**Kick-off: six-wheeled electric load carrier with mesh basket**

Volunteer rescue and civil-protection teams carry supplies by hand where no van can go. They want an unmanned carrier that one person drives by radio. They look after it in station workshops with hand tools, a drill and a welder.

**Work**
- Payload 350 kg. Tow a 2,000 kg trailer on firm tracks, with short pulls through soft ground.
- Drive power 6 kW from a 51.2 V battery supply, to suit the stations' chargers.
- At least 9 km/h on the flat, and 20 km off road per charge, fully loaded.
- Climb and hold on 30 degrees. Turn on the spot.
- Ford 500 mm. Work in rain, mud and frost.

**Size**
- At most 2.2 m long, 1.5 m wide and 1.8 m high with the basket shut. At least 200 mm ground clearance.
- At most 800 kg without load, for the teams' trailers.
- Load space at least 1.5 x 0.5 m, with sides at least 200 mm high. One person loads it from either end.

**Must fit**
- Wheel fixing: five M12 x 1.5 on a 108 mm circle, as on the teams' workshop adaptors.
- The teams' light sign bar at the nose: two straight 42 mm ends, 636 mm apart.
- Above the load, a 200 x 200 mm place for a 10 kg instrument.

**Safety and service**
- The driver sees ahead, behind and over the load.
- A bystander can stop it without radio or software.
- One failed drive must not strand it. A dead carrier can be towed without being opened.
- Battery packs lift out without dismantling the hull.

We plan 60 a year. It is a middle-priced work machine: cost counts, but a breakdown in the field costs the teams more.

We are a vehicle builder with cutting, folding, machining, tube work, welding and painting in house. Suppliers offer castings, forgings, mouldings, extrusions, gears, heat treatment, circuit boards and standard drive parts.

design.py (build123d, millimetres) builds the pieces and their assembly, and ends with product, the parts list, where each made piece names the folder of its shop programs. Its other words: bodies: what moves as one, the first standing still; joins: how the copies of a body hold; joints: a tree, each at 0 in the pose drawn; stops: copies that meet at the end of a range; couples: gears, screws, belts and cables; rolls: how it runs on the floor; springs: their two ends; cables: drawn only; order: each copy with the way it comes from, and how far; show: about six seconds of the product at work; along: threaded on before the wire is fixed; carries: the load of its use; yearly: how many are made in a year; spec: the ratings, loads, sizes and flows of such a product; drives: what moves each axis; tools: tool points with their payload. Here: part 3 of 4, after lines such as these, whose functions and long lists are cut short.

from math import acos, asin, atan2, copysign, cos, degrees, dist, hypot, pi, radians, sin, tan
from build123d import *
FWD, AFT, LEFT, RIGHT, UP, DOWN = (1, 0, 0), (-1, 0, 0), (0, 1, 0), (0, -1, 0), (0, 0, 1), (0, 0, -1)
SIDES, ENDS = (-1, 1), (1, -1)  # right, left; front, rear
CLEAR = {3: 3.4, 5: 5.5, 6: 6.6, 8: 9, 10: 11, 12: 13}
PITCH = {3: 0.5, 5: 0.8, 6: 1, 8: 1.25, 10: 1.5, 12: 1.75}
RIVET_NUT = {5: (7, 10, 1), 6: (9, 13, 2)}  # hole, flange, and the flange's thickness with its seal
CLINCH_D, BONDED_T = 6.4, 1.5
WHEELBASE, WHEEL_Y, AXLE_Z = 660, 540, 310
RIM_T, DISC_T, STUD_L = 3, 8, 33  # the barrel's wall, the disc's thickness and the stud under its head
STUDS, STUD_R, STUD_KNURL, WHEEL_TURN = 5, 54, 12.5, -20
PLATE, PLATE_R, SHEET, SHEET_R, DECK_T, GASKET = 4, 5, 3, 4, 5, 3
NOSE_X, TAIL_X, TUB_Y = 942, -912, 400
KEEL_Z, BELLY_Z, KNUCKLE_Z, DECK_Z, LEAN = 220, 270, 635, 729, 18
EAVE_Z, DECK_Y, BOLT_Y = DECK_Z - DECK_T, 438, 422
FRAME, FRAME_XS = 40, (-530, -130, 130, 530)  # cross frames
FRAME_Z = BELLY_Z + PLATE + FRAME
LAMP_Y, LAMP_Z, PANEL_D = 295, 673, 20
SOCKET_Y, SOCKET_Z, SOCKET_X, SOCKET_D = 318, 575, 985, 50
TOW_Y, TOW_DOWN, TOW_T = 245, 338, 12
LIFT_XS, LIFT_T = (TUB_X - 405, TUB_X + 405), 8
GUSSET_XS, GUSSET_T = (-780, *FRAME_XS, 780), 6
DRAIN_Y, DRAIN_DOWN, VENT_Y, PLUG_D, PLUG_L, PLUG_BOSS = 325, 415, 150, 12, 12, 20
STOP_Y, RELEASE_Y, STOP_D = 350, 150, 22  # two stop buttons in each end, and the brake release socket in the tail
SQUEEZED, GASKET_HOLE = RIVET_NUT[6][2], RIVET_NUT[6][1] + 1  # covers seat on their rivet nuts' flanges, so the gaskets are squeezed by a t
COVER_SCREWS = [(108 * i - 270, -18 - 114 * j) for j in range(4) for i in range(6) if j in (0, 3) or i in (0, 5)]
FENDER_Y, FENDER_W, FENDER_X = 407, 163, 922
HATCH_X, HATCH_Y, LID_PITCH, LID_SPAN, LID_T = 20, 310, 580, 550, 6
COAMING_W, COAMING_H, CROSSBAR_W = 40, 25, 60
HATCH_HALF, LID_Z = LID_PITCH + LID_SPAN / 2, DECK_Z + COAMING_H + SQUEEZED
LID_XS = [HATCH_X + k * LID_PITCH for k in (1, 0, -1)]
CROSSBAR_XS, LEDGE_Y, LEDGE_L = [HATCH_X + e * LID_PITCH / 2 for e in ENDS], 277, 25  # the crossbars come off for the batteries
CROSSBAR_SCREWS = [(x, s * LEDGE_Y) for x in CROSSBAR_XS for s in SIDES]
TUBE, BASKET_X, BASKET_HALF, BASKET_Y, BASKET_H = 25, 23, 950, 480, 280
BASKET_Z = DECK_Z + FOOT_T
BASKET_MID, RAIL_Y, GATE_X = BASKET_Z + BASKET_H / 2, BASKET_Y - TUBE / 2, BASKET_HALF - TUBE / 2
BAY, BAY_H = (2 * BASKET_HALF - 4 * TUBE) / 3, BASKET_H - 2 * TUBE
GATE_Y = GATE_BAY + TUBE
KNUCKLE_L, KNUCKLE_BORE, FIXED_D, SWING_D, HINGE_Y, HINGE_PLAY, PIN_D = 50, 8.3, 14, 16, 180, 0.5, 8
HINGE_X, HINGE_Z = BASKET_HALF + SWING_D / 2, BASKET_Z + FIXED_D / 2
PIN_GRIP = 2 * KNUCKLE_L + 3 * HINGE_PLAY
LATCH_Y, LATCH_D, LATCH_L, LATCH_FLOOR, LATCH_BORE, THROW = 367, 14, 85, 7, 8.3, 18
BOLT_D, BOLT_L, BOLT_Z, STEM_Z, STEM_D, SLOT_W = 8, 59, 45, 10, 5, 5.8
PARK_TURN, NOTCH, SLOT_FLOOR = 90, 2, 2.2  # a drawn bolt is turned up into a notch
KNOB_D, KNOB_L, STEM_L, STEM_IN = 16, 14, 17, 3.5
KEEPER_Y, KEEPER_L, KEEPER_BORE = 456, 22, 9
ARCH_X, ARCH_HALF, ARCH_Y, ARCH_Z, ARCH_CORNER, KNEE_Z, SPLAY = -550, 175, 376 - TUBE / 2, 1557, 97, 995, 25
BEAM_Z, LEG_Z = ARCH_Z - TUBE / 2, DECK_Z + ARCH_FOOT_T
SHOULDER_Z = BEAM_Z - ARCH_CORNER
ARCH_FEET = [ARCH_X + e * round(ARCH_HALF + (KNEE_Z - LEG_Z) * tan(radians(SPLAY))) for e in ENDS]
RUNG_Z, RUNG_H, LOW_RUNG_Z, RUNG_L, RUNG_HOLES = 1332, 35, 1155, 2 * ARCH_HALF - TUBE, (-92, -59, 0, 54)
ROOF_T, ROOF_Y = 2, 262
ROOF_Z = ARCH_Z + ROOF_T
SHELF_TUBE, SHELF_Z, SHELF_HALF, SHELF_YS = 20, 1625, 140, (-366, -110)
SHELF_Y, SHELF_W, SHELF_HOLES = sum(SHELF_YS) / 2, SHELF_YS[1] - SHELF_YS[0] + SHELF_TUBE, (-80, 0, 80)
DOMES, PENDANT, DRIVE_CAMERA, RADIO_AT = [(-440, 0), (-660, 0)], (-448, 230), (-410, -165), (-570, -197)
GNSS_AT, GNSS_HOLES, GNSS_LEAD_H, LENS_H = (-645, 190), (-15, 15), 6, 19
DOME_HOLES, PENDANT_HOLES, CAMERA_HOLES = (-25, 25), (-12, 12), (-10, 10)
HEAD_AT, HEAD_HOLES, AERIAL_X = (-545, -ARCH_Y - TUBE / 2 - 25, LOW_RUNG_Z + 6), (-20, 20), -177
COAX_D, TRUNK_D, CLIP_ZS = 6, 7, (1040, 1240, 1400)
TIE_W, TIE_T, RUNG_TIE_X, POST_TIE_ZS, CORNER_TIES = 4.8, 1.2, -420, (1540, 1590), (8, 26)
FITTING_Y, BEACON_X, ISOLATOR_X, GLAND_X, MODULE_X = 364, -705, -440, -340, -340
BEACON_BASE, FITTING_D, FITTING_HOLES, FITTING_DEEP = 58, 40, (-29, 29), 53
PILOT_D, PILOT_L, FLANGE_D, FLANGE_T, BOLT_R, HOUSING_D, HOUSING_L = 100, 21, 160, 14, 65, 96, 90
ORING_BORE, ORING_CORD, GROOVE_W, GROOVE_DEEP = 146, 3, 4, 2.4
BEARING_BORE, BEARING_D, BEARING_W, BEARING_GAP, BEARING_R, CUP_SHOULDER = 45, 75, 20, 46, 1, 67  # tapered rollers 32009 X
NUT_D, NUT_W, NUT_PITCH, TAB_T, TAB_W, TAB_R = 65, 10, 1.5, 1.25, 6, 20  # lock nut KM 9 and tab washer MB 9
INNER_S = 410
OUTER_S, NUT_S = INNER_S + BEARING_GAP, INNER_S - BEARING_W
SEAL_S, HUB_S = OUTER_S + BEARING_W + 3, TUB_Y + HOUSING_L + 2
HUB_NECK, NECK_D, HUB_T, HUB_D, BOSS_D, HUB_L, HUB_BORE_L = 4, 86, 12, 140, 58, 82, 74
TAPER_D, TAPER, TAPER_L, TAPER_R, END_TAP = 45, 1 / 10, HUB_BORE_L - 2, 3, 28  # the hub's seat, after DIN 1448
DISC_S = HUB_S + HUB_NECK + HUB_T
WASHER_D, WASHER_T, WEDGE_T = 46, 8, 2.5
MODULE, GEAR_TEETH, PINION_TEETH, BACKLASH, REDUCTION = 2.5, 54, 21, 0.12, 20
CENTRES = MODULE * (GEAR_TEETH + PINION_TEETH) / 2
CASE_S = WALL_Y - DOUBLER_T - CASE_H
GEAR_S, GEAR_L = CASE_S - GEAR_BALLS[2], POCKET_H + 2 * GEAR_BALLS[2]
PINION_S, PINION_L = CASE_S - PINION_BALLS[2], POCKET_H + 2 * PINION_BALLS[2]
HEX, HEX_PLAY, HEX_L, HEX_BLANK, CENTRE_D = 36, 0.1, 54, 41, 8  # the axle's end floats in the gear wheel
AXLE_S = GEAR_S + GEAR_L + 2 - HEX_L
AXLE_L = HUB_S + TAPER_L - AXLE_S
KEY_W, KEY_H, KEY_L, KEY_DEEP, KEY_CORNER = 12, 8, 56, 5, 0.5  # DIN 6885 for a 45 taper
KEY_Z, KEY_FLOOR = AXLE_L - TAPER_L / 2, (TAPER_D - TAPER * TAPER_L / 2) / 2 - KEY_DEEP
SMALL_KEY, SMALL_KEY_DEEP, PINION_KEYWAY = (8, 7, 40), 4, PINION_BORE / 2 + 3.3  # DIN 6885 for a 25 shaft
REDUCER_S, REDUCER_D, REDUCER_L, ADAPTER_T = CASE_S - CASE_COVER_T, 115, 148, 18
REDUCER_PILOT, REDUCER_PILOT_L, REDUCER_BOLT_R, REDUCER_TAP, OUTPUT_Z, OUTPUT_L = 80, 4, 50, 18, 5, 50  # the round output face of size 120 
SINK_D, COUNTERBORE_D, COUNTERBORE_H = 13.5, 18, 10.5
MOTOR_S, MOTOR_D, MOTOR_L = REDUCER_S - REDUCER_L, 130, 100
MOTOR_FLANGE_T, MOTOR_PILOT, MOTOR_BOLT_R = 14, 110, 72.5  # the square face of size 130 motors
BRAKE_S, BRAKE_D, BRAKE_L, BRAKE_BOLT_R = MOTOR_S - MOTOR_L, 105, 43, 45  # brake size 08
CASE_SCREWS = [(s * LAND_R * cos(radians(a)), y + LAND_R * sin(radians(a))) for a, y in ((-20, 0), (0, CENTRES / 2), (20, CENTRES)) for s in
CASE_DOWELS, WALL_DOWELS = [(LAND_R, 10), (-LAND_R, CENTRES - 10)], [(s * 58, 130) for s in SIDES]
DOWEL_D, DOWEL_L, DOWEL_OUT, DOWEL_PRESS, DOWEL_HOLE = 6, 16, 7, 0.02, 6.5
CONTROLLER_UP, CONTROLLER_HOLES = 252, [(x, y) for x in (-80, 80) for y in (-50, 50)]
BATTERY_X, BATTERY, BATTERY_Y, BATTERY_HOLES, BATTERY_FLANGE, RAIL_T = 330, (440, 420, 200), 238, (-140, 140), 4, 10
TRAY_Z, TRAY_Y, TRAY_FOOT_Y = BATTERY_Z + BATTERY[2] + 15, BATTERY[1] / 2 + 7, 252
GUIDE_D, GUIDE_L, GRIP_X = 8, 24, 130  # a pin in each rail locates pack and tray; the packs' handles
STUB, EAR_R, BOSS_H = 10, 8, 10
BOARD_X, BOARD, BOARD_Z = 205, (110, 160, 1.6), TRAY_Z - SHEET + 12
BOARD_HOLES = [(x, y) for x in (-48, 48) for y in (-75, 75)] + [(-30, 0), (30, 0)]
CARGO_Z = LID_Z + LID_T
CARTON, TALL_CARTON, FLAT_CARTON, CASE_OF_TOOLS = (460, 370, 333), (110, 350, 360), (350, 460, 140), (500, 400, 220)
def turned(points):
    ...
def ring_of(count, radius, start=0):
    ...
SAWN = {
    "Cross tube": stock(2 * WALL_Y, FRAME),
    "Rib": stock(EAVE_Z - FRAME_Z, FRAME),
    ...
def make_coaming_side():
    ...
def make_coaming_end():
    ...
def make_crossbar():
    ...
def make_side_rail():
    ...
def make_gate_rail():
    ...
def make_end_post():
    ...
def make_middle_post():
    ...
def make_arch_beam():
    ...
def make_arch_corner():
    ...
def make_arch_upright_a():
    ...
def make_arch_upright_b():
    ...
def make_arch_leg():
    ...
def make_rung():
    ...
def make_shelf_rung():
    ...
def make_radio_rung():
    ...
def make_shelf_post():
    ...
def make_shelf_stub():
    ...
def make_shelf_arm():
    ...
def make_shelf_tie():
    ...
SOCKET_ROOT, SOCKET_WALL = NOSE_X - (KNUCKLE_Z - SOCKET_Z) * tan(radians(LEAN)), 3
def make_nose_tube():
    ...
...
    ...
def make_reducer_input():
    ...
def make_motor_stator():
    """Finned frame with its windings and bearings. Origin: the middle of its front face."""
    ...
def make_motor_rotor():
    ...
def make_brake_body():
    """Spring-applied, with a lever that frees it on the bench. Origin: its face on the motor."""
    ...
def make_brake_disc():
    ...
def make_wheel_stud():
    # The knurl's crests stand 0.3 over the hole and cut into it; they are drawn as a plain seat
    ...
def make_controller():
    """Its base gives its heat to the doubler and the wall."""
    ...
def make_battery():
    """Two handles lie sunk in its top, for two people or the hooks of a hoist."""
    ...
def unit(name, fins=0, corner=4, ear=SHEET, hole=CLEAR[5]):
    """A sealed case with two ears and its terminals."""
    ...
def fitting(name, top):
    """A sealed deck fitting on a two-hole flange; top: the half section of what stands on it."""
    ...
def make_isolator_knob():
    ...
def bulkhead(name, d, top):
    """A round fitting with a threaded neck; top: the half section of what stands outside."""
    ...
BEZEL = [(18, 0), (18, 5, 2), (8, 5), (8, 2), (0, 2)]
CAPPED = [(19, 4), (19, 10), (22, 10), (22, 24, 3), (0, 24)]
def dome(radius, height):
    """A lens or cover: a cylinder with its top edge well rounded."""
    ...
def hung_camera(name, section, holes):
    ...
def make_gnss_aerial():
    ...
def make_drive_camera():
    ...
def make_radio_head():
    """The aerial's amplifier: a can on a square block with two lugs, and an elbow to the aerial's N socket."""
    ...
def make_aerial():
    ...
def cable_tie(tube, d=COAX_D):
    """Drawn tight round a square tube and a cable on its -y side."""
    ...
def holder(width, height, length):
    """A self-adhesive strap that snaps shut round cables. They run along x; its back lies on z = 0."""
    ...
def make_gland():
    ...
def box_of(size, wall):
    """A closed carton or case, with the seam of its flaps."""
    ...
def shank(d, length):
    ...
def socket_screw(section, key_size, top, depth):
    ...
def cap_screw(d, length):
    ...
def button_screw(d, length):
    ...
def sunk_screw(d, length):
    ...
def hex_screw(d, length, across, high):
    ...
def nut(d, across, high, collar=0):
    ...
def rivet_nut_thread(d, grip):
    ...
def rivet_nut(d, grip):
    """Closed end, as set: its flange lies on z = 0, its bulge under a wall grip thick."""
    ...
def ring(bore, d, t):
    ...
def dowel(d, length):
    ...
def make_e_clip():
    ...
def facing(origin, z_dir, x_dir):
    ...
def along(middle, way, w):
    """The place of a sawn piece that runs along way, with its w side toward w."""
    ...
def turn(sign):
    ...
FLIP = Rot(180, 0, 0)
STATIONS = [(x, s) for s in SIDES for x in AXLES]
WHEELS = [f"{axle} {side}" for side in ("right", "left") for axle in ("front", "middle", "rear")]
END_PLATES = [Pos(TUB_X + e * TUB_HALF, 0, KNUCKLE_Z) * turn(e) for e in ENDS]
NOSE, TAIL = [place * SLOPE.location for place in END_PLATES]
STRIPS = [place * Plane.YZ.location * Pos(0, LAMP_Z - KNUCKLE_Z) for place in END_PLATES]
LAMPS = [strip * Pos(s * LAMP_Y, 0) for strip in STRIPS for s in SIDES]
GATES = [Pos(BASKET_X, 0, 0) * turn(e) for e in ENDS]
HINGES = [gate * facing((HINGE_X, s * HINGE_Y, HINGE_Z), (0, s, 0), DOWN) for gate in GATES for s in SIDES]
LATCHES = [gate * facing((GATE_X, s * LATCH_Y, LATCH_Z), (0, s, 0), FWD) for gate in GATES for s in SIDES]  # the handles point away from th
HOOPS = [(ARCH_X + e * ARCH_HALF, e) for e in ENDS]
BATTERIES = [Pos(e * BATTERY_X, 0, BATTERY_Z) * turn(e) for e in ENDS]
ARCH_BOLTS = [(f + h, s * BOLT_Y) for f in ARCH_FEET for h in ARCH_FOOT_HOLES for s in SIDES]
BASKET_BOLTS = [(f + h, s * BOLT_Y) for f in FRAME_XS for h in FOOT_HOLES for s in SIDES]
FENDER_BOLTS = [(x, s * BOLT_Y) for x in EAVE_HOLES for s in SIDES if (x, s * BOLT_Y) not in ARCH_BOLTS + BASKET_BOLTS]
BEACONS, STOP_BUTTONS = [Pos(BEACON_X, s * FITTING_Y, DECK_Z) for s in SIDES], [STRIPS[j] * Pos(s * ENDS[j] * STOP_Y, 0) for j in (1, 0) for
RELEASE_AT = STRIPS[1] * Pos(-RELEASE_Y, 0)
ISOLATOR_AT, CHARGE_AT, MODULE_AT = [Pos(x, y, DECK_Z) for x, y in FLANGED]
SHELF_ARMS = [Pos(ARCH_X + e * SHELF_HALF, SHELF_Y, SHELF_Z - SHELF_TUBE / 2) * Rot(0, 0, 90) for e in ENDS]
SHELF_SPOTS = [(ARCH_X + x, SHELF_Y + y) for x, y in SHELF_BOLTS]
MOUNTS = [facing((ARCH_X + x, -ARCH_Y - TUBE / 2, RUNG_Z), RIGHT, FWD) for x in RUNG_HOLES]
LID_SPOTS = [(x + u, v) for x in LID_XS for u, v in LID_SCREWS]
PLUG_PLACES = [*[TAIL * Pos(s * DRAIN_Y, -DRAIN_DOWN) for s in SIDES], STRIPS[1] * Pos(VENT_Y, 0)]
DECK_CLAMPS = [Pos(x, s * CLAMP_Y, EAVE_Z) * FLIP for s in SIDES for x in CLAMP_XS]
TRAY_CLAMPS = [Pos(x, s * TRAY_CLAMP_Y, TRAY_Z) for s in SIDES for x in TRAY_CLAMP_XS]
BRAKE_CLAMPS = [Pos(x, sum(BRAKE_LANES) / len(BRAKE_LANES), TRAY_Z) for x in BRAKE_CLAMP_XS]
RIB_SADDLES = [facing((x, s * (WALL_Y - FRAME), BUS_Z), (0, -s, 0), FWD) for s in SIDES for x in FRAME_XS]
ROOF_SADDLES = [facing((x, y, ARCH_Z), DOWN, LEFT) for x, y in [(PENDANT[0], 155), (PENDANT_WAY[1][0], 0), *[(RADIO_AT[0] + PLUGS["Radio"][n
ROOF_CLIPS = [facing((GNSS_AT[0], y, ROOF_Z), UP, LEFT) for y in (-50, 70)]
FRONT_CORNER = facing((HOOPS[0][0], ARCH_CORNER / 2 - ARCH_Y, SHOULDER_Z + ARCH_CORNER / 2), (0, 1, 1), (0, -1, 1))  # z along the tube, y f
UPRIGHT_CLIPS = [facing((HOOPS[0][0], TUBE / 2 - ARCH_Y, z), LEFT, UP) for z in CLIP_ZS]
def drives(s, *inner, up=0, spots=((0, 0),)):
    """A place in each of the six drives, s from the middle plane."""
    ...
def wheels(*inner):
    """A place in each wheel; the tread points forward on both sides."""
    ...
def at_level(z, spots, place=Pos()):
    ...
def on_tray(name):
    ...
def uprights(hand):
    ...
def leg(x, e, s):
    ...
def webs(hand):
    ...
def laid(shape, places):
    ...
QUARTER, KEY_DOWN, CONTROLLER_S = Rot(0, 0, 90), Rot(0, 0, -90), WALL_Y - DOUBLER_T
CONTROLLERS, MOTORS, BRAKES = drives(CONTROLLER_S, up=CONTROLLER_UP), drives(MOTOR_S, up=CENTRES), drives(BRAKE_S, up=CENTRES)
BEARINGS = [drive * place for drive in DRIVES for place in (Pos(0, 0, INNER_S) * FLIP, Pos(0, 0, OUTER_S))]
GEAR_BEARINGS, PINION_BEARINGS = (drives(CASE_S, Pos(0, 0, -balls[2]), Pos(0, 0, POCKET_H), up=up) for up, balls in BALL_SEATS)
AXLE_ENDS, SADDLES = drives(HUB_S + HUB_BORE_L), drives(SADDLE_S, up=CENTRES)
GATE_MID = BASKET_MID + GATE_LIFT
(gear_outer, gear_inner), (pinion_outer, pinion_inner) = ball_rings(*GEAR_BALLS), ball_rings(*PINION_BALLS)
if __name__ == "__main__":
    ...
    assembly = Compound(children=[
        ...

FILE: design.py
        *laid(dowel(GUIDE_D, GUIDE_L), [Pos(e * BATTERY_X, s * BATTERY_Y, FRAME_Z) for e in ENDS for s in SIDES]),  # Guide pin
        END_PLATES[0] * make_nose_plate(),  # Nose plate-1
        END_PLATES[1] * make_tail_plate(),  # Tail plate-1
        Pos(0, 0, EAVE_Z) * make_deck(),  # Deck-1
        *laid(make_coaming_side(), [Pos(HATCH_X, s * HATCH_Y, DECK_Z + COAMING_H / 2) * turn(s) for s in SIDES]),  # Coaming side
        *laid(make_coaming_end(), [Pos(HATCH_X + e * HATCH_HALF, 0, DECK_Z + COAMING_H / 2) * Rot(0, 0, -90 * e) for e in ENDS]),  # Coaming end
        *laid(make_crossbar(), [Pos(x, 0, DECK_Z + COAMING_H / 2) * QUARTER for x in CROSSBAR_XS]),  # Crossbar
        *laid(cap_screw(5, 16), at_level(DECK_Z + 4, FITTING_SCREWS) + at_level(DECK_Z + SAWN["Crossbar"]["wall"], CROSSBAR_SCREWS)),  # Deck screw
        *laid(turned([(2.5, -0.9), (CLINCH_D / 2, -0.9), (CLINCH_D / 2, 0), (4.8, 0), (4.8, 11, 0.5), (0, 11), (0, 9), (2.5, 9)]), at_level(EAVE_Z, DECK_NUTS, FLIP)),  # Deck nut
        *laid(make_gusset(), [facing((x - s * GUSSET_T / 2, s * TUB_Y, EAVE_Z - PLATE), (s, 0, 0), (0, s, 0)) for s in SIDES for x in GUSSET_XS]),  # Gusset
        *laid(make_tow_eye(), [end * facing((s * TOW_Y - TOW_T / 2, -TOW_DOWN, 0), FWD, LEFT) for end in (NOSE, TAIL) for s in SIDES]),  # Tow eye
        *laid(make_tow_web_a(), webs(-1)),  # Tow web A
        *laid(make_tow_web_b(), webs(1)),  # Tow web B
        *laid(make_lifting_eye(), [facing((x, s * (TUB_Y - LIFT_T / 2) + LIFT_T / 2, DECK_Z), RIGHT, FWD) for s in SIDES for x in LIFT_XS]),  # Lifting eye
        *laid(make_nose_tube(), [along((SOCKET_ROOT, s * SOCKET_Y, SOCKET_Z), FWD, UP) for s in SIDES]),  # Nose tube
        *laid(make_fender(), [Pos(0, s * FENDER_Y, EAVE_Z) * turn(s) for s in SIDES]),  # Fender
        *laid(button_screw(8, 20), at_level(DECK_Z, FENDER_BOLTS)),  # Fender screw
        *laid(button_screw(8, 30), at_level(BASKET_Z, BASKET_BOLTS) + at_level(LEG_Z, ARCH_BOLTS)),  # Module screw
        *laid(nut(8, 13, 6.8, 2.4), at_level(EAVE_Z - PLATE, FENDER_BOLTS + BASKET_BOLTS + ARCH_BOLTS, FLIP)),  # Eave nut
        NOSE * make_nose_gasket(),  # Nose gasket-1
        NOSE * Pos(0, 0, SQUEEZED) * make_nose_cover(),  # Nose cover-1
        Pos(HATCH_X, 0, LID_Z - SQUEEZED) * make_lid_gasket(),  # Lid gasket-1
        *laid(make_deck_lid(), [Pos(x, 0, LID_Z) for x in LID_XS]),  # Deck lid
        *laid(rivet_nut(6, SAWN["Crossbar"]["wall"]), at_level(LID_Z - SQUEEZED, LID_SPOTS)),  # Lid nut
        *laid(sunk_screw(6, 20), at_level(CARGO_Z - 0.03, LID_SPOTS)),  # Lid screw
        *laid(rivet_nut(6, PLATE), [NOSE * Pos(spot) for spot in COVER_SCREWS]),  # Cover nut
        *laid(button_screw(6, 20), [NOSE * Pos(u, v, SQUEEZED + SHEET) for u, v in COVER_SCREWS]),  # Cover screw
        *laid(ring(PLUG_D, PLUG_BOSS, PLUG_L), [place * FLIP for place in PLUG_PLACES]),  # Weld socket
        *laid(socket_screw([*shank(PLUG_D, PLUG_L), (8.5, 0), (8.5, 3, 0.5), (0, 3)], 6, 3, 6), PLUG_PLACES[:2]),  # Drain plug
        PLUG_PLACES[2] * hex_screw(PLUG_D, 10, 17, 6),  # Vent-1
        *laid(make_bearing_housing(), drives(TUB_Y)),  # Bearing housing
        *laid(make_housing_oring(), drives(TUB_Y + GROOVE_DEEP / 2)),  # Housing ring

        *laid(ring(10.7, 16, BONDED_T), drives(TUB_Y + FLANGE_T, spots=HOUSING_BOLTS)),  # Sealing washer
        *laid(cap_screw(10, 45), drives(TUB_Y + FLANGE_T + BONDED_T, spots=HOUSING_BOLTS)),  # Housing screw
        *laid(make_bearing_cup(), BEARINGS),  # Bearing cup
        *laid(make_bearing_cone(), BEARINGS),  # Bearing cone
        *laid(make_tab_washer(), drives(NUT_S, FLIP)),  # Tab washer
        *laid(make_lock_nut(), drives(NUT_S - TAB_T, FLIP)),  # Lock nut
        *laid(make_shaft_seal(), drives(SEAL_S)),  # Shaft seal
        *laid(make_axle(), drives(AXLE_S)),  # Axle
        *laid(key(KEY_W, KEY_H, KEY_L), drives(AXLE_S + KEY_Z, Pos(KEY_FLOOR, 0))),  # Hub key
        *laid(make_end_washer(), AXLE_ENDS),  # End washer
        *laid(ring(CLEAR[12], 19.5, WEDGE_T), [end * Pos(0, 0, WASHER_T) for end in AXLE_ENDS]),  # Wedge washer
        *laid(hex_screw(12, 35, 18, 7.5), [end * Pos(0, 0, WASHER_T + WEDGE_T) for end in AXLE_ENDS]),  # End screw
        *laid(make_gear_wheel(), drives(GEAR_S)),  # Gear wheel
        *laid(gear_outer, GEAR_BEARINGS),  # Gear bearing outer
        *laid(gear_inner, GEAR_BEARINGS),  # Gear bearing inner
        *laid(make_gear_case(), drives(CASE_S)),  # Gear case
        *laid(dowel(DOWEL_D, DOWEL_L), drives(CASE_S - DOWEL_OUT, spots=CASE_DOWELS)),  # Case dowel
        *laid(dowel(DOWEL_D, DOWEL_L), drives(CONTROLLER_S + DOWEL_OUT - DOWEL_L, spots=WALL_DOWELS)),  # Wall dowel
        *laid(make_case_cover(), drives(REDUCER_S)),  # Case cover
        *laid(cap_screw(6, 35), drives(REDUCER_S, FLIP, spots=CASE_SCREWS)),  # Case screw
        *laid(make_reducer_case(), drives(REDUCER_S, up=CENTRES)),  # Reducer case
        *laid(make_reducer_output(), drives(REDUCER_S, KEY_DOWN, up=CENTRES)),  # Reducer output
        *laid(make_reducer_input(), drives(REDUCER_S, up=CENTRES)),  # Reducer input
        *laid(cap_screw(10, 25), drives(CASE_S - COUNTERBORE_H, up=CENTRES, spots=REDUCER_BOLTS)),  # Reducer screw
        *laid(key(*SMALL_KEY), drives(REDUCER_S, KEY_DOWN * Pos(PINION_KEY_AT), up=CENTRES)),  # Pinion key
        *laid(make_pinion(), drives(PINION_S, KEY_DOWN, up=CENTRES)),  # Pinion
        *laid(pinion_outer, PINION_BEARINGS),  # Pinion bearing outer
        *laid(pinion_inner, PINION_BEARINGS),  # Pinion bearing inner
        *laid(make_motor_saddle(), SADDLES),  # Motor saddle
        *laid(make_thermal_pad(), SADDLES),  # Thermal pad
        *laid(make_motor_stator(), MOTORS),  # Motor stator
        *laid(make_motor_rotor(), MOTORS),  # Motor rotor
        *laid(cap_screw(8, 30), drives(MOTOR_S - MOTOR_FLANGE_T, FLIP, up=CENTRES, spots=MOTOR_BOLTS)),  # Motor screw
        *laid(make_brake_body(), BRAKES),  # Brake body
        *laid(make_brake_disc(), BRAKES),  # Brake disc
        *laid(cap_screw(5, 50), drives(BRAKE_S - BRAKE_L, FLIP, up=CENTRES, spots=BRAKE_BOLTS)),  # Brake screw
        *laid(make_hub(), drives(HUB_S)),  # Hub
        *laid(make_wheel_stud(), drives(HUB_S + HUB_NECK, spots=ring_of(STUDS, STUD_R, WHEEL_TURN))),  # Wheel stud
        *laid(nut(12, 18, 10.8), drives(DISC_S + DISC_T, spots=ring_of(STUDS, STUD_R, WHEEL_TURN))),  # Wheel nut
        *laid(make_wheel_disc(), drives(DISC_S)),  # Wheel disc
        *laid(make_rim(), drives(WHEEL_Y, QUARTER)),  # Rim
        *laid(make_valve(), drives(WHEEL_Y, QUARTER * VALVE.location)),  # Valve
        *laid(make_tyre(), wheels()),  # Tyre
        *laid(make_controller(), CONTROLLERS),  # Controller
        *laid(cap_screw(6, 16), drives(CONTROLLER_S - 7, FLIP, up=CONTROLLER_UP, spots=CONTROLLER_HOLES)),  # Controller screw
        *laid(make_battery(), BATTERIES),  # Battery
        *laid(cap_screw(8, 20), [battery * Pos(x, s * BATTERY_Y, BATTERY_FLANGE + SHEET) for battery in BATTERIES for x in BATTERY_HOLES for s in SIDES]),  # Battery screw
        Pos(-BATTERY_X, 0, TRAY_Z) * make_power_tray(),  # Power tray-1
        Pos(BATTERY_X, 0, TRAY_Z) * make_control_tray(),  # Control tray-1
        *laid(turned([(2.5, -0.9), (CLINCH_D / 2, -0.9), (CLINCH_D / 2, 0), (4.35, 0), (4.35, 2), (2.5, 2)]), at_level(TRAY_Z - SHEET, POWER_SPOTS + CONTROL_SPOTS, FLIP)),  # Clinch nut
        *laid(cap_screw(5, 10), at_level(TRAY_Z + SHEET, POWER_SPOTS + CONTROL_SPOTS)),  # Unit screw
        *laid(unit("Main fuse"), on_tray("Main fuse")),  # Main fuse
        *laid(unit("Contactor", corner=32), on_tray("Contactor")),  # Contactor
        *laid(unit("Fuse block"), on_tray("Fuse block")),  # Fuse block
        *laid(unit("Converter", fins=10), on_tray("Converter")),  # Converter
        *laid(unit("Brake relay"), on_tray("Brake relay")),  # Brake relay
        *laid(unit("Computer", fins=9), on_tray("Computer")),  # Computer
        *laid(unit("Switch"), on_tray("Switch")),  # Network switch
        Pos(BOARD_X, 0, BOARD_Z) * make_vehicle_board(),  # Vehicle board-1
        *laid(ring(3, STANDOFF_D, 12), [Pos(BOARD_X + x, y, TRAY_Z - SHEET) for x, y in BOARD_HOLES]),  # Standoff
        *laid(button_screw(3, 8), [Pos(BOARD_X + x, y, BOARD_Z + BOARD[2]) for x, y in BOARD_HOLES]),  # Board screw
        *laid(bulkhead("Lamp bezel", PANEL_D, BEZEL), LAMPS),  # Lamp bezel
        *laid(dome(8, 3), [lamp * Pos(0, 0, 2) for lamp in LAMPS]),  # Lamp lens
        *laid(bulkhead("Camera bezel", PANEL_D, BEZEL), STRIPS),  # Camera bezel
        *laid(dome(8, 3), [strip * Pos(0, 0, 2) for strip in STRIPS]),  # Camera lens
        *laid(nut(PANEL_D, 30, 10), [place * Pos(0, 0, -PLATE) * FLIP for place in LAMPS + STRIPS]),  # Panel nut
        *laid(bulkhead("Stop button base", STOP_D, [(22, 0), (22, 2), (14, 2), (14, 16), (0, 16)]), STOP_BUTTONS),  # Stop button base
        *laid(turned([(0, 0), (10, 0), (10, 6), (20, 8), (20, 18, 4), (0, 20)]), [button * Pos(0, 0, 16) for button in STOP_BUTTONS]),  # Stop button head
        RELEASE_AT * bulkhead("Release socket", STOP_D, [(17, 0), (17, 4), (14, 4), (14, 8), (16, 8), (16, 18, 2), (0, 18)]),  # Release socket-1
        *laid(bulkhead("Beacon base", STOP_D, [(28, 0), (28, BEACON_BASE, 5), (0, BEACON_BASE)]), BEACONS),  # Beacon base
        *laid(dome(21, 95), [beacon * Pos(0, 0, BEACON_BASE) for beacon in BEACONS]),  # Beacon lens
        *laid(nut(STOP_D, 28, 5), [place * Pos(0, 0, -DECK_T) * FLIP for place in BEACONS] + [place * Pos(0, 0, -PLATE) * FLIP for place in (*STOP_BUTTONS, RELEASE_AT)]),  # Ring nut
        ISOLATOR_AT * fitting("Isolator body", [(20, 10, 1), (0, 10)]),  # Isolator body-1
        ISOLATOR_AT * Pos(0, 0, 10) * make_isolator_knob(),  # Isolator knob-1
        CHARGE_AT * fitting("Charge socket", CAPPED),  # Charge socket-1
        MODULE_AT * fitting("Module socket", CAPPED),  # Module socket-1
        Pos(GLAND_X, -FITTING_Y, DECK_Z) * make_gland(),  # Gland-1
        Pos(GLAND_X, -FITTING_Y, EAVE_Z) * FLIP * nut(16, 22, 5),  # Gland nut-1
        *laid(make_side_rail(), [along((BASKET_X, s * RAIL_Y, BASKET_MID + k * (BASKET_H - TUBE) / 2), FWD, (0, 0, k)) for s in SIDES for k in (-1, 1)]),  # Side rail
        *laid(make_gate_rail(), [gate * along((GATE_X, 0, GATE_MID + k * (BASKET_H - TUBE) / 2), LEFT, (0, 0, k)) for gate in GATES for k in (-1, 1)]),  # Gate rail
        *laid(make_end_post(), [along((BASKET_X + e * GATE_X, s * RAIL_Y, BASKET_MID), UP, (e, 0, 0)) for s in SIDES for e in ENDS]),  # End post
        *laid(make_end_post(), [gate * along((GATE_X, s * GATE_Y, GATE_MID), UP, (0, s, 0)) for gate in GATES for s in SIDES]),  # End post
        *laid(make_middle_post(), [along((BASKET_X + e * (BAY + TUBE) / 2, s * RAIL_Y, BASKET_MID), UP, FWD) for s in SIDES for e in ENDS]),  # Middle post
        *laid(make_middle_post(), [gate * along((GATE_X, 0, GATE_MID), UP, FWD) for gate in GATES]),  # Middle post
        *laid(make_side_mesh(), [Pos(BASKET_X + k * (BAY + TUBE), s * RAIL_Y, BASKET_MID) * turn(-s) for s in SIDES for k in (1, 0, -1)]),  # Side mesh
        *laid(make_gate_mesh(), [gate * Pos(GATE_X, s * GATE_Y / 2, GATE_MID) * QUARTER for gate in GATES for s in SIDES]),  # Gate mesh
        *laid(make_basket_foot(), [Pos(x, s * BOLT_Y, DECK_Z) * turn(s) for s in SIDES for x in FRAME_XS]),  # Basket foot
        *laid(make_sill(), [gate * Pos(HINGE_X, 0, DECK_Z) * Rot(0, 0, -90) for gate in GATES]),  # Sill
        *laid(make_gate_stop(), [gate * facing((BASKET_HALF - TUBE - PLATE * (s < 0), s * (BASKET_Y - TUBE), BASKET_Z + BASKET_H - TUBE / 2), (-s, 0, 0), (0, -s, 0)) for gate in GATES for s in SIDES]),  # Gate stop
        *laid(make_gate_knuckle(), HINGES),  # Gate knuckle
        *laid(make_fixed_knuckle(), [hinge * Pos(0, 0, KNUCKLE_L + HINGE_PLAY) for hinge in HINGES]),  # Fixed knuckle
        *laid(make_hinge_pin(), [hinge * Pos(0, 0, -HINGE_PLAY) for hinge in HINGES]),  # Hinge pin
        *laid(make_e_clip(), [hinge * Pos(0, 0, z - HINGE_PLAY) for z in (-CLIP_T, PIN_GRIP) for hinge in HINGES]),  # Hinge clip
        *laid(make_latch_barrel(), LATCHES[::2]),  # Latch barrel
        *laid(make_latch_barrel_b(), LATCHES[1::2]),  # Latch barrel B
        *laid(make_latch_spring(), [latch * Pos(0, 0, LATCH_FLOOR) for latch in LATCHES]),  # Latch spring
        *laid(make_latch_bolt(), [latch * Pos(0, 0, BOLT_Z) for latch in LATCHES]),  # Latch bolt
        *laid(make_latch_handle(), [latch * facing((-STEM_IN, 0, BOLT_Z + STEM_Z), FWD, LEFT) for latch in LATCHES]),  # Latch handle
        *laid(make_keeper(), [latch * Pos(0, 0, KEEPER_Y - LATCH_Y) for latch in LATCHES]),  # Keeper
        *laid(make_arch_foot(), [Pos(x, s * BOLT_Y, DECK_Z) * turn(s) for x in ARCH_FEET for s in SIDES]),  # Arch foot
        *laid(make_arch_leg(), [leg(x, e, s) for x, e in HOOPS for s in SIDES]),  # Arch leg
        *laid(make_arch_upright_a(), uprights(-1)),  # Arch upright A
        *laid(make_arch_upright_b(), uprights(1)),  # Arch upright B
        *laid(make_arch_corner(), [along((x, s * (ARCH_Y - ARCH_CORNER / 2), SHOULDER_Z + ARCH_CORNER / 2), (0, -s, 1), (0, s, 1)) for x, _ in HOOPS for s in SIDES]),  # Arch corner
        *laid(make_arch_beam(), [along((x, 0, BEAM_Z), LEFT, UP) for x, _ in HOOPS]),  # Arch beam
        along((ARCH_X, ARCH_Y, RUNG_Z), FWD, UP) * make_rung(),  # Rung-1
        along((ARCH_X, -ARCH_Y, RUNG_Z), FWD, UP) * make_shelf_rung(),  # Shelf rung-1
        along((ARCH_X, -ARCH_Y, LOW_RUNG_Z), FWD, DOWN) * make_radio_rung(),  # Radio rung-1
        Pos(ARCH_X, 0, ARCH_Z) * make_roof_plate(),  # Roof plate-1
        *laid(make_shelf_post(), [along((ARCH_X + e * SHELF_HALF, SHELF_YS[0], SHELF_Z - SHELF_TUBE - SAWN["Shelf post"]["length"] / 2), UP, FWD) for e in ENDS]),  # Shelf post
        *laid(make_shelf_stub(), [along((ARCH_X + e * SHELF_HALF, SHELF_YS[1], (ROOF_Z + SHELF_Z - SHELF_TUBE) / 2), UP, FWD) for e in ENDS]),  # Shelf stub
        *laid(make_shelf_arm(), SHELF_ARMS),  # Shelf arm
        *laid(make_shelf_tie(), [Pos(ARCH_X, y, SHELF_Z - SHELF_TUBE / 2) for y in SHELF_YS]),  # Shelf tie
        Pos(ARCH_X, SHELF_Y, SHELF_Z) * make_shelf_plate(),  # Shelf plate-1
        *laid(button_screw(5, 30), at_level(SHELF_Z + ROOF_T, SHELF_SPOTS)),  # Shelf screw
        *laid(nut(5, 8, 4.7, 1.5), at_level(SHELF_Z - SHELF_TUBE, SHELF_SPOTS, FLIP)),  # Shelf nut
        *laid(rivet_nut(5, SAWN["Shelf rung"]["wall"]), MOUNTS),  # Mount nut
        *laid(button_screw(5, 12), [mount * Pos(0, 0, RIVET_NUT[5][2]) for mount in MOUNTS]),  # Mount screw
        *laid(cap_screw(5, 10), [facing((HEAD_AT[0] + x, SAWN["Radio rung"]["wall"] - TUBE / 2 - ARCH_Y, LOW_RUNG_Z), LEFT, FWD) for x in HEAD_HOLES]),  # Rung screw
        *laid(button_screw(5, 10), at_level(ROOF_Z, HUNG_SCREWS) + at_level(ARCH_Z, CAMERA_SCREWS + GNSS_SCREWS, FLIP)),  # Camera screw
        *laid(button_screw(5, 10), at_level(ARCH_Z, ear_spots("Radio"), FLIP)),  # Radio screw
        Pos(*RADIO_AT, ROOF_Z) * unit("Radio", ear=BOSS_H, hole=5),  # Radio-1
        Pos(*DRIVE_CAMERA, ROOF_Z) * make_drive_camera(),  # Drive camera-1
        Pos(*GNSS_AT, ROOF_Z) * make_gnss_aerial(),  # GNSS aerial-1
        *laid(hung_camera("Dome camera", [(0, 0), (45, 0), (45, -30, 4), (38, -42), (0, -42)], DOME_HOLES), at_level(ARCH_Z, DOMES)),  # Dome camera
        *laid(dome(34, 41), at_level(ARCH_Z - 42, DOMES, FLIP)),  # Dome
        Pos(*PENDANT, ARCH_Z) * hung_camera("Pendant camera", [(0, 0), (24, 0), (24, -62), (21, -70), (21, -88), (19, -88), (19, -91), (20, -91), (20, -120, 3), (0, -120)], PENDANT_HOLES),  # Pendant camera-1
        Pos(*HEAD_AT) * make_radio_head(),  # Radio head-1
        Pos(*HEAD_AT) * Pos(AERIAL_X, 0, 12) * make_aerial(),  # Aerial-1
        along((RUNG_TIE_X, -ARCH_Y, LOW_RUNG_Z), DOWN, LEFT) * cable_tie(TUBE),  # Rung tie-1
        *laid(cable_tie(SHELF_TUBE), [Pos(ARCH_X + SHELF_HALF, SHELF_YS[0], z) for z in POST_TIE_ZS]),  # Post tie
        *laid(cable_tie(TUBE, TRUNK_D), [FRONT_CORNER * Pos(0, 0, z) for z in CORNER_TIES]),  # Corner tie
        *laid(holder(32, 8, 25), DECK_CLAMPS + TRAY_CLAMPS + BRAKE_CLAMPS),  # Cable clamp
        *laid(holder(8, 13, 16), RIB_SADDLES + ROOF_SADDLES),  # Cable saddle
        *laid(holder(8, 8, 16), UPRIGHT_CLIPS + ROOF_CLIPS),  # Cable clip
        *laid(box_of(CARTON, 4), [Pos(692, -265, CARGO_Z), Pos(200, -220, CARGO_Z) * QUARTER, Pos(570, 195, CARGO_Z), Pos(100, 200, CARGO_Z)]),  # Carton
        Pos(865, 240, CARGO_Z) * box_of(TALL_CARTON, 4),  # Tall carton-1
        Pos(-440, -130, CARGO_Z) * box_of(CASE_OF_TOOLS, 4),  # Transport case-1
        Pos(-612, -100, CARGO_Z + CASE_OF_TOOLS[2]) * box_of(FLAT_CARTON, 4),  # Flat carton-1
    ])


# ---------------------------------------------------------------- what each piece is, and how the pieces belong together
OLIVE, S235, S355, STAINLESS = "#5c4a2a paint", "mild steel S235", "structural steel S355", "stainless steel 304"
KITS = range(len(STATIONS))


def made(names, material, finish):
    return {name: {"folder": name.lower().replace(" ", "_"), "material": material, "finish": finish} for name in names}


def bought(text, finish, material, grams, *threads):
    return {"bought": text, "finish": finish, "material": material, "grams": grams, **({"threads": list(threads)} if threads else {})}


def thread(d, start, end, male=False, pitch=None):
    return {"male": male, "d": d, "pitch": pitch or PITCH[d], "from": list(start), "to": list(end)}


def tapped(d, spots, z0, z1):
    return [thread(d, (x, y, z0), (x, y, z1)) for x, y in spots]


def neck(d, length=30):
    return thread(d, (0, 0, 0), (0, 0, -length), True, 1.5)


def c(name, *numbers):
    return [f"{name}-{n}" for n in numbers]


def span(name, count, first=1):
    return c(name, *range(first, first + count))


def kit(name, k, each=1):
    """The copies of a piece in the k-th set, when each set has so many."""
    return span(name, each, k * each + 1)


def one(name, k):
    return f"{name}-{k + 1}"


def joined(kind, first, *others):
    return [[first, other, kind] for other in others]


def put(copies, way=None, travel=60, **more):
    copies = [copies] if isinstance(copies, str) else copies
    return {"put": copies, **({"from": [round(v, 4) for v in way], "travel": travel} if way else {}), **more}


def singly(copies, way, travel=60):
    return [put(copy, way, travel) for copy in copies]


def group(name, steps, way=None, travel=60, **more):
    return [{"group": name, "steps": steps}, put("@" + name, way, travel, **more)]


REDUCER = "two-stage planetary reducer 20:1, size 120, 260 Nm rated, 416 Nm peak"
MOTOR = "brushless motor 48 V 1000 W, 3.2 Nm at 3000 rpm, 4800 rpm by field weakening, size 130, with Hall sensors and thermistor"
BRAKE, BEARING = "spring-applied brake size 08, 12 V 25 W 12 Nm, with hand release", "tapered roller bearing 32009 X, 45 x 75 x 20"
GEAR_BEARING, PINION_BEARING = "sealed ball bearing 61911-2RS, 55 x 80 x 13", "sealed ball bearing 61908-2RS, 40 x 62 x 12"
# Each IP67 fitting comes with a gasket under its flange, which is drawn as part of the flange
LAMP, CAMERA, DOME = "LED lamp 12 V 3 W, M20, IP67", "network camera PoE 2 W, M20, IP67", "dome camera PoE 5 W"
STOP, BEACON, ISOLATOR = "emergency stop button 22 mm, normally closed, 3 A, IP67", "LED beacon 12 V 3 W, IP67", "battery isolator switch 60 V 300 A, IP67"
PIECES = {
    **made([*SAWN, "Floor", "Tub side", "Doubler", "Battery rail", "Nose plate", "Tail plate", "Deck", "Gusset", "Tow web A", "Tow web B", "Nose tube", "Fender", "Nose cover", "Basket foot", "Sill", "Gate stop",
            "Gate knuckle", "Fixed knuckle", "Latch barrel", "Latch barrel B", "Keeper", "Arch foot", "Roof plate", "Shelf plate"], S235, OLIVE),
    **made(["Deck lid"], "aluminium 5052-H32", OLIVE),
    **made(["Tow eye", "Lifting eye", "Wheel disc"], S355, OLIVE),
    **made(["Nose gasket", "Lid gasket"], "foam", "black rubber"),  # closed-cell EPDM
    **made(["Bearing housing", "Hub"], "steel C45", "black paint"),
    **made(["End washer"], "alloy steel 42CrMo4", "zinc steel"),
    **made(["Axle"], "alloy steel 42CrMo4", "blackened steel"),
    **made(["Gear wheel", "Pinion"], "case-hardening steel 16MnCr5", "steel"),
    **made(["Gear case", "Case cover", "Motor saddle"], "aluminium 6061-T6", "aluminium"),
    **made(["Power tray", "Control tray"], "aluminium 5052-H32", "aluminium"),
    **made(["Hinge pin", "Latch bolt", "Latch handle"], "stainless steel 303", "stainless steel"),
    **made(["Latch spring"], STAINLESS, "stainless steel"),
    **made(["Vehicle board"], "FR4", "green plastic"),
    **{name: {"bought": size} for name, size in {
        "Case dowel": "ISO2338 6x16", "Wall dowel": "ISO2338 6x16", "Guide pin": "ISO2338 8x24", "Case screw": "ISO4762 M6x35", "Reducer screw": "ISO4762 M10x25", "Motor screw": "ISO4762 M8x30", "Brake screw": "ISO4762 M5x50",
        "Controller screw": "ISO4762 M6x16", "Battery screw": "ISO4762 M8x20", "Clinch nut": "CLINCH M5", "Unit screw": "ISO4762 M5x10", "Standoff": "STANDOFF M3x12", "Board screw": "ISO7380 M3x8",
        "Panel nut": "ISO4035 M20x1.5"}.items()},
    # Outside, the highly loaded fasteners are of class 10.9 with zinc flake, the others stainless. Every screw that has no nylon nut goes in with medium threadlocker; wheel nuts are torqued to 110 Nm, end screws to 120.
    **{name: {"bought": size, "finish": "zinc steel"} for name, size in {"Housing screw": "ISO4762 M10x45", "End screw": "ISO4017 M12x35", "Wheel nut": "ISO4032 M12x1.5"}.items()},
    **{name: {"bought": size, "finish": "stainless steel", "material": STAINLESS} for name, size in {
        "Fender screw": "ISO7380 M8x20", "Module screw": "ISO7380 M8x30", "Eave nut": "ISO7040 M8", "Lid screw": "ISO10642 M6x20", "Cover screw": "ISO7380 M6x20", "Deck screw": "ISO4762 M5x16",
        "Hinge clip": "DIN6799 6", "Mount screw": "ISO7380 M5x12", "Rung screw": "ISO4762 M5x10", "Camera screw": "ISO7380 M5x10", "Radio screw": "ISO7380 M5x10",
        "Shelf screw": "ISO7380 M5x30", "Shelf nut": "ISO7040 M5"}.items()},
    **{name: {**bought(f"sealed closed-end rivet nut M{d} for a wall of {grip}", "zinc steel", S235, grams, *tapped(d, [(0, 0)], *rivet_nut_thread(d, grip))), "set": True}
       for name, d, grip, grams in (("Lid nut", 6, SAWN["Crossbar"]["wall"], 5.5), ("Cover nut", 6, PLATE, 5.5), ("Mount nut", 5, SAWN["Shelf rung"]["wall"], 2.5))},
    "Deck nut": bought("blind self-clinching nut M5", "stainless steel", STAINLESS, 5, *tapped(5, [(0, 0)], -0.9, 9)),
    "Weld socket": bought("weld socket M12 x 1.5", OLIVE, S235, 19, thread(PLUG_D, (0, 0, 0), (0, 0, PLUG_L), pitch=1.5)),
    "Sealing washer": bought("bonded sealing washer 10.7 x 16 x 1.5 with NBR lip", "stainless steel", STAINLESS, 1),
    "Lock nut": bought("lock nut KM 9, M45 x 1.5", "steel", "steel C45", 120, thread(BEARING_BORE, (0, 0, 0), (0, 0, NUT_W), pitch=NUT_PITCH)),
    "Tab washer": bought("tab washer MB 9", "steel", "steel DC01", 12),
    "Wedge washer": bought("wedge-locking washer pair DIN 25201, 13 x 19.5 x 2.5", "zinc steel", "steel C45", 3),
    "Housing ring": {"bought": f"ORING {ORING_BORE}x{ORING_CORD}", "material": "rubber NBR"},
    "Drain plug": bought("screw plug DIN 908 M12 x 1.5 with seal", "stainless steel", STAINLESS, 12, neck(PLUG_D, PLUG_L)),
    "Vent": bought("membrane vent M12 x 1.5, IP67", "black plastic", "PA6", 3, neck(PLUG_D, 10)),
    "Bearing cup": bought(BEARING, "steel", "bearing steel 100Cr6", 110),
    "Bearing cone": bought(BEARING, "steel", "bearing steel 100Cr6", 230),
    "Gear bearing outer": bought(GEAR_BEARING, "steel", "bearing steel 100Cr6", 85),
    "Gear bearing inner": bought(GEAR_BEARING, "steel", "bearing steel 100Cr6", 105),
    "Pinion bearing outer": bought(PINION_BEARING, "steel", "bearing steel 100Cr6", 55),
    "Pinion bearing inner": bought(PINION_BEARING, "steel", "bearing steel 100Cr6", 65),
    "Shaft seal": bought("rotary shaft seal 55 x 80 x 8 with dust lip", "black rubber", "rubber NBR", 30),
    "Thermal pad": bought("soft self-adhesive thermal gap pad 3 W/mK, 105 x 50 x 8", "#5a7a9a rubber", "silicone", 110),
    "Hub key": bought("parallel key DIN 6885 A 12 x 8 x 56", "steel", "alloy steel 42CrMo4", 40),
    "Pinion key": bought("parallel key DIN 6885 A 8 x 7 x 40", "steel", "alloy steel 42CrMo4", 17),
    "Reducer case": bought(REDUCER, "grey paint", "steel C45", 5200, *tapped(10, REDUCER_BOLTS, 0, -REDUCER_TAP), *tapped(8, MOTOR_BOLTS, -REDUCER_L, ADAPTER_T - REDUCER_L)),
    "Reducer output": bought(REDUCER, "steel", "alloy steel 42CrMo4", 2200),

    "Reducer input": bought(REDUCER, "steel", "alloy steel 42CrMo4", 600),
    "Motor stator": bought(MOTOR, "black paint", "aluminium A380", 3900, *tapped(5, BRAKE_BOLTS, -MOTOR_L, 12 - MOTOR_L)),
    "Motor rotor": bought(MOTOR, "steel", "steel C45", 1700),
    "Brake body": bought(BRAKE, "zinc steel", S235, 1450),
    "Brake disc": bought(BRAKE, "dark grey paint", S235, 150),
    "Wheel stud": bought(f"knurled wheel stud M12 x 1.5 x {STUD_L}", "zinc steel", "bolt steel 23MnB4", 38, thread(12, (0, 0, HUB_T), (0, 0, STUD_L), True, 1.5)),
    "Rim": bought(f"steel rim barrel 12 x 6.5, wall {RIM_T}", OLIVE, S235, 4700),
    "Valve": bought("snap-in tyre valve TR412", "black rubber", "rubber EPDM", 9),
    "Tyre": bought("tubeless all-terrain tyre 25 x 8-12", "black rubber", "rubber NR", 8200),
    "Controller": bought("brushless motor controller 48 V 80 A, good for 100 V, with CAN and an enable input", "aluminium", "aluminium A380", 1200),
    "Battery": bought("LiFePO4 battery 51.2 V 100 Ah with fuse, protection, thermistors, cell heating, CAN and handles", "#23466e paint", S235, 45000),
    "Main fuse": bought("covered holder with an 80 V 350 A main fuse and a 60 A charge fuse", "black plastic", "PBT-GF30 V0", 250),
    "Contactor": bought("contactor 80 V 400 A with precharge and fused tap, coil 12 V 6 W", "black plastic", "PBT-GF30 V0", 500),
    "Fuse block": bought("covered fuse block 80 V, three ways of 80 A, with negative bar", "dark grey plastic", "PBT-GF30 V0", 600),
    "Converter": bought("DC converter 48 V to 12 V 360 W", "aluminium", "aluminium A380", 900),
    "Brake relay": bought("relay box: changeover relay 12 V 40 A with coil 1.8 W, two fuses of 15 A, and for each brake a fuse of 3 A and a varistor of 18 V 4 J", "black plastic", "PBT-GF30 V0", 250),
    "Release socket": bought("two-pole socket 12 V 20 A with cap, M22, IP67", "black plastic", "PBT-GF30 V0", 45, neck(STOP_D)),
    "Computer": bought("fanless video computer 12 V 15 W", "dark grey paint", "aluminium 6063-T6", 900),
    "Network switch": bought("five-port Ethernet switch 12 V with PoE 40 W", "#23466e paint", S235, 350),
    "Lamp bezel": bought(LAMP, "white plastic", "PC", 30, neck(PANEL_D)),
    "Lamp lens": bought(LAMP, "black plastic", "PC", 1),
    "Camera bezel": bought(CAMERA, "white plastic", "PC", 40, neck(PANEL_D)),
    "Camera lens": bought(CAMERA, "black plastic", "PC", 1),
    "Stop button base": bought(STOP, "yellow plastic", "PA6", 50, neck(STOP_D)),
    "Stop button head": bought(STOP, "#c0281e plastic", "PA6", 15),
    "Beacon base": bought(BEACON, OLIVE, "PA6", 120, neck(STOP_D)),
    "Beacon lens": bought(BEACON, "#2a2026 plastic", "PC", 50),
    "Ring nut": bought("panel nut M22 x 1.5", "zinc steel", "zinc", 10, thread(STOP_D, (0, 0, 0), (0, 0, 5), pitch=1.5)),
    "Gland": bought("cable gland with 10 mm of M16 x 1.5 thread, IP67", "black plastic", "PA6", 7, neck(16, 10)),
    "Gland nut": bought("gland lock nut M16 x 1.5", "black plastic", "PA6", 2, thread(16, (0, 0, 0), (0, 0, 5), pitch=1.5)),
    "Isolator body": bought(ISOLATOR, "black plastic", "PBT-GF30 V0", 260),
    "Isolator knob": bought(ISOLATOR, "#c0281e plastic", "PA6", 15),
    "Charge socket": bought("charge socket 60 V 50 A with cap, IP67", "black plastic", "PBT-GF30 V0", 150),
    "Module socket": bought("Ethernet and PoE module socket with cap, IP67", "black plastic", "PBT-GF30 V0", 90),
    "Side mesh": bought("welded wire mesh 50 x 50 x 3, cut to 600 x 230", "#3d321e paint", S235, 310),
    "Gate mesh": bought("welded wire mesh 50 x 50 x 3, cut to 410 x 230", "#3d321e paint", S235, 210),
    "Radio": bought("sealed IP radio PoE 12 W with handset receiver, GNSS receiver and four camera ports", "black paint", "aluminium A380", 950, *tapped(5, ears("Radio"), 0, BOSS_H)),
    "Drive camera": bought("bullet camera PoE 2 W", "#b8ae96 paint", "aluminium A380", 110, *tapped(5, [(x - 10, 0) for x in CAMERA_HOLES], 0, 11)),
    "GNSS aerial": bought("active GNSS aerial, IP67, fed through its coaxial cable", "#3d321e plastic", "ASA", 90, *tapped(5, [(x, 0) for x in GNSS_HOLES], 0, 11)),
    "Dome camera": bought(DOME, "#3d321e paint", "aluminium A380", 380, *tapped(5, [(x, 0) for x in DOME_HOLES], 0, -11)),
    "Dome": bought(DOME, "black plastic", "PC", 40),
    "Pendant camera": bought("thermal camera PoE 3 W", "stainless steel", STAINLESS, 350, *tapped(5, [(x, 0) for x in PENDANT_HOLES], 0, -11)),
    "Radio head": bought("aerial amplifier 4 W, fed through its coaxial cable", "#a39b88 paint", "aluminium A380", 620, thread(16, (AERIAL_X, 0, 12), (AERIAL_X, 0, 24), True, 1),
                         *[thread(5, (x, 25, LOW_RUNG_Z - HEAD_AT[2]), (x, 12, LOW_RUNG_Z - HEAD_AT[2])) for x in HEAD_HOLES]),
    "Aerial": bought("rod aerial with N plug", "#a39b88 plastic", "PVC", 130, thread(16, (0, 0, 0), (0, 0, 14), pitch=1)),
    **{name: {**bought(f"cable tie {TIE_W} x {length}", "white plastic", "PA6", 1), "flexible": True} for name, length in (("Rung tie", 160), ("Corner tie", 160), ("Post tie", 120))},
    **{name: bought(f"self-adhesive {name.lower()} {size}", "black plastic", "PA6", grams) for name, size, grams in (("Cable clamp", "32 x 8", 3), ("Cable saddle", "8 x 13", 1), ("Cable clip", "8 x 8", 1))},
    **{name: {**bought("carton", "#d09a5c paint", "card", grams), "prop": True} for name, grams in (("Carton", 600), ("Tall carton", 300), ("Flat carton", 400))},
    "Transport case": {**bought("transport case", "#77736a plastic", "PP", 2500), "prop": True},
}
PIECES["Axle"]["threads"] = [thread(BEARING_BORE, (0, 0, HEX_L), (0, 0, THREAD_Z), True, NUT_PITCH), thread(12, (0, 0, AXLE_L), (0, 0, AXLE_L - END_TAP))]

GATE_NAMES = ("front gate", "rear gate")
LATCH_NAMES = ("front right latch", "front left latch", "rear left latch", "rear right latch")
BODIES, DROPS, JOINTS, COUPLES, JOINS, STOPS = {"hull": []}, {}, [], [], [], []

for k, wheel in enumerate(WHEELS):
    x, s = STATIONS[k]
    BODIES[f"{wheel} wheel"] = [one(n, k) for n in ("Axle", "Tab washer", "Lock nut", "Gear wheel", "Hub key", "Hub", "End washer", "Wedge washer", "End screw", "Wheel disc", "Rim", "Valve", "Tyre")] + [
        copy for n, each in (("Bearing cone", 2), ("Gear bearing inner", 2), ("Wheel stud", STUDS), ("Wheel nut", STUDS)) for copy in kit(n, k, each)]
    BODIES[f"{wheel} pinion"] = [one(n, k) for n in ("Reducer output", "Pinion key", "Pinion")] + kit("Pinion bearing inner", k, 2)
    BODIES[f"{wheel} rotor"] = [one(n, k) for n in ("Motor rotor", "Reducer input", "Brake disc")]
    JOINTS += [{"name": f"{wheel} {part}", "type": "hinge", "on": "hull", "moves": f"{wheel} {part}", "at": [x, s * y, AXLE_Z + up], "axis": LEFT}
               for part, y, up in (("wheel", (INNER_S + OUTER_S) / 2, 0), ("pinion", REDUCER_S, CENTRES), ("rotor", MOTOR_S, CENTRES))]
    COUPLES += [{"follows": f"{wheel} pinion", "drive": f"{wheel} wheel", "ratio": -GEAR_TEETH / PINION_TEETH, "between": [one("Pinion", k), one("Gear wheel", k)]},
                {"follows": f"{wheel} rotor", "drive": f"{wheel} pinion", "ratio": REDUCTION, "between": [one("Reducer input", k), one("Reducer output", k)], "unit": True}]
    JOINS += [*joined("press", one("Bearing housing", k), *kit("Bearing cup", k, 2), one("Shaft seal", k)), *joined("press", one("Axle", k), *kit("Bearing cone", k, 2)),
              *joined("press", one("Gear case", k), *kit("Case dowel", k, 2), *kit("Wall dowel", k, 2)), *joined("press", one("Hub", k), *kit("Wheel stud", k, STUDS)),
              *joined("press", one("Gear wheel", k), *kit("Gear bearing inner", k, 2)), *joined("press", one("Pinion", k), *kit("Pinion bearing inner", k, 2)),
              *joined("glue", one("Motor saddle", k), "Floor-1", one("Thermal pad", k)),
              *joined("weld", one("Rim", k), one("Wheel disc", k)), *joined("press", one("Rim", k), one("Tyre", k), one("Valve", k))]

BARRELS = [one(name, g) for g in range(len(GATES)) for name in ("Latch barrel", "Latch barrel B")]

# Each gate is let down by hand until it lies on the turned-down ends of the fenders.
for g, (gate, e) in enumerate(zip(GATE_NAMES, ENDS)):
    reach, fall = FLAP_TIP[0] - e * BASKET_X - HINGE_X, EAVE_Z + FLAP_TIP[1] - HINGE_Z
    drop = DROPS[gate] = round(degrees(atan2(reach, fall) + asin(SWING_D / 2 / hypot(reach, fall))), 1)
    (low, top), posts, middle, latches = kit("Gate rail", g, 2), kit("End post", g + 2, 2), one("Middle post", g + 4), LATCH_NAMES[2 * g:2 * g + 2]
    BODIES[gate] = [low, top, *posts, middle, *BARRELS[2 * g:2 * g + 2], *[copy for n in ("Gate mesh", "Gate knuckle", "Latch spring") for copy in kit(n, g, 2)]]
    JOINTS.append({"name": gate, "type": "hinge", "on": "hull", "moves": gate, "at": [BASKET_X + e * HINGE_X, 0, HINGE_Z], "axis": [0, e, 0], "range": [0, drop],
                   "after": {f"{latch}.slide": THROW for latch in latches}, "holds_by": [one("Latch bolt", 2 * g), one("Keeper", 2 * g)]})
    STOPS += [{"joint": gate, "at": 0, "between": [posts[0], one("Gate stop", 2 * g)]}, {"joint": gate, "at": drop, "between": [posts[0], one("Fender", g)]}]
    JOINS += [*joined("weld", low, *posts, middle, *kit("Gate mesh", g, 2), *kit("Gate knuckle", g, 2)), *joined("weld", top, *posts, middle, *kit("Gate mesh", g, 2), *BARRELS[2 * g:2 * g + 2])]

# A bolt is drawn by its knob and turned up into its notch, so one hand works the latches one after the other.
SPRINGS, PARKED = [], {latch: s * PARK_TURN for latch, s in zip(LATCH_NAMES, 2 * SIDES)}
for k, latch in enumerate(LATCH_NAMES):
    point, gate = lambda z: list((LATCHES[k] * Pos(0, 0, z)).position), GATE_NAMES[k // 2]
    BODIES[latch] = [one("Latch bolt", k), one("Latch handle", k)]
    JOINTS.append({"name": latch, "type": "turn-slide", "on": gate, "moves": latch, "at": point(BOLT_Z), "axis": list(Vector(point(0)) - Vector(point(1))),
                   "range": {"slide": [0, THROW], "turn": sorted([0, PARKED[latch]])}, "after": {f"{latch}.slide": THROW}})
    STOPS += [{"joint": f"{latch}.slide", "at": end, "between": [one("Latch handle", k), BARRELS[k]]} for end in (0, THROW)]
    SPRINGS.append({"copy": one("Latch spring", k), "from": [gate, point(LATCH_FLOOR)], "to": [latch, point(BOLT_Z)]})
    JOINS += joined("press", one("Latch bolt", k), one("Latch handle", k))

# Tub, basket and arch are MAG welded; the tub's seams run all round.
for j in range(2):
    JOINS += [*joined("weld", one("Tub side", j), "Floor-1", "Nose plate-1", "Tail plate-1", "Deck-1", *kit("Doubler", j, 3), *span("Cross tube", 4), *kit("Rib", j, 4)),
              *joined("weld", one("Fender", j), *kit("Gusset", j, len(GUSSET_XS))),
              *[join for k in range(4) for join in joined("weld", one("Rib", 4 * j + k), one("Cross tube", k), "Deck-1")],
              *[[one("Battery rail", 2 * j + k), tube, "weld"] for k in range(2) for tube in kit("Cross tube", 1 - j, 2)],
              *joined("weld", ("Nose plate-1", "Tail plate-1")[j], "Floor-1", "Deck-1", *kit("Tow eye", j, 2)),
              *[[web, piece, "weld"] for web in (one("Tow web A", j), one("Tow web B", j)) for piece in (("Nose plate-1", "Tail plate-1")[j], "Floor-1")],
              *joined("weld", one("Coaming side", j), *span("Coaming end", 2))]
    low, top = kit("Side rail", j, 2)
    bays = [*kit("End post", j, 2), *kit("Middle post", j, 2), *kit("Side mesh", j, 3)]
    JOINS += [*joined("weld", low, *bays, *kit("Basket foot", j, len(FRAME_XS)), *span("Sill", 2)), *joined("weld", top, *bays, *c("Keeper", j + 1, 4 - j), *c("Gate stop", j + 1, 4 - j)),
              *joined("weld", one("Sill", j), *kit("Fixed knuckle", j, 2))]
JOINS += [*joined("weld", "Floor-1", *span("Cross tube", 4)), *joined("weld", "Nose plate-1", *span("Nose tube", 2)), *joined("weld", "Tail plate-1", *span("Weld socket", 3)),
          *joined("weld", "Deck-1", *span("Coaming side", 2), *span("Coaming end", 2), *span("Lifting eye", 4))]
UPRIGHTS = ["Arch upright A-1", "Arch upright B-1", "Arch upright B-2", "Arch upright A-2"]
for k, upright in enumerate(UPRIGHTS):
    JOINS += [*joined("weld", one("Arch leg", k), one("Arch foot", k), upright), *joined("weld", one("Arch corner", k), upright, one("Arch beam", k // 2)),
              *joined("weld", upright, *(["Rung-1"] if k % 2 else ["Shelf rung-1", "Radio rung-1"]))]
JOINS += [*joined("weld", "Roof plate-1", *span("Arch beam", 2), *span("Shelf stub", 2)), *joined("weld", "Shelf rung-1", *span("Shelf post", 2)),
          *[join for k in range(2) for join in joined("weld", one("Shelf arm", k), one("Shelf post", k), one("Shelf stub", k), *span("Shelf tie", 2), "Shelf plate-1")]]
POWER_NUTS, CONTROL_NUTS = span("Clinch nut", len(POWER_SPOTS)), span("Clinch nut", len(CONTROL_SPOTS), len(POWER_SPOTS) + 1)
JOINS += [*joined("press", "Power tray-1", *POWER_NUTS), *joined("press", "Control tray-1", *CONTROL_NUTS, *span("Standoff", len(BOARD_HOLES))),
          *[[one("Hinge clip", k), one("Hinge pin", k % 4), "snap"] for k in range(8)], *joined("tie", "Radio rung-1", "Rung tie-1"), *joined("tie", "Shelf post-1", *span("Post tie", 2)),
          *joined("tie", "Arch corner-1", *span("Corner tie", 2)), *[[one("Battery rail", k), one("Guide pin", k), "press"] for k in range(4)]]


def hatch_bar(x, y):
    """The bar under a lid's screw."""
    if abs(y) == HATCH_Y:
        return one("Coaming side", y > 0)
    return one("Coaming end" if abs(x - HATCH_X) == HATCH_HALF else "Crossbar", x < HATCH_X)


TUB_CLAMPS, TUB_SADDLES = span("Cable clamp", len(DECK_CLAMPS)), span("Cable saddle", len(RIB_SADDLES))
LEAD_CLAMPS, ARCH_SADDLES, ARCH_CLIPS = span("Cable clamp", len(TRAY_CLAMPS), len(DECK_CLAMPS) + 1), span("Cable saddle", len(ROOF_SADDLES), len(RIB_SADDLES) + 1), span("Cable clip", len(CLIP_ZS))
RELAY_CLAMPS, GNSS_CLIPS = span("Cable clamp", len(BRAKE_CLAMPS), len(DECK_CLAMPS + TRAY_CLAMPS) + 1), span("Cable clip", len(ROOF_CLIPS), len(CLIP_ZS) + 1)
JOINS += [*[[one("Lid nut", k), hatch_bar(*spot), "stake"] for k, spot in enumerate(LID_SPOTS)], *[[copy, "Nose plate-1", "stake"] for copy in span("Cover nut", len(COVER_SCREWS))],
          *[[copy, "Shelf rung-1", "stake"] for copy in span("Mount nut", len(MOUNTS))], *joined("glue", "Power tray-1", *RELAY_CLAMPS),
          *joined("press", "Deck-1", *span("Deck nut", len(DECK_NUTS))), *joined("glue", "Deck-1", *TUB_CLAMPS), *joined("glue", "Control tray-1", *LEAD_CLAMPS),
          *[[one("Rib", k), saddle, "glue"] for k, saddle in enumerate(TUB_SADDLES)], *joined("glue", "Roof plate-1", *ARCH_SADDLES, *GNSS_CLIPS), *joined("glue", UPRIGHTS[0], *ARCH_CLIPS)]
JOINS += [*joined("rests", "Deck lid-1", *c("Carton", 1, 3), "Tall carton-1"), *joined("rests", "Deck lid-2", *c("Carton", 2, 4)),
          *joined("rests", "Transport case-1", "Deck lid-3", "Flat carton-1")]


# ---------------------------------------------------------------- order of assembly
def normal(place):
    return tuple((place * Pos(0, 0, 1)).position - place.position)


def against(way):
    return tuple(-v for v in way)
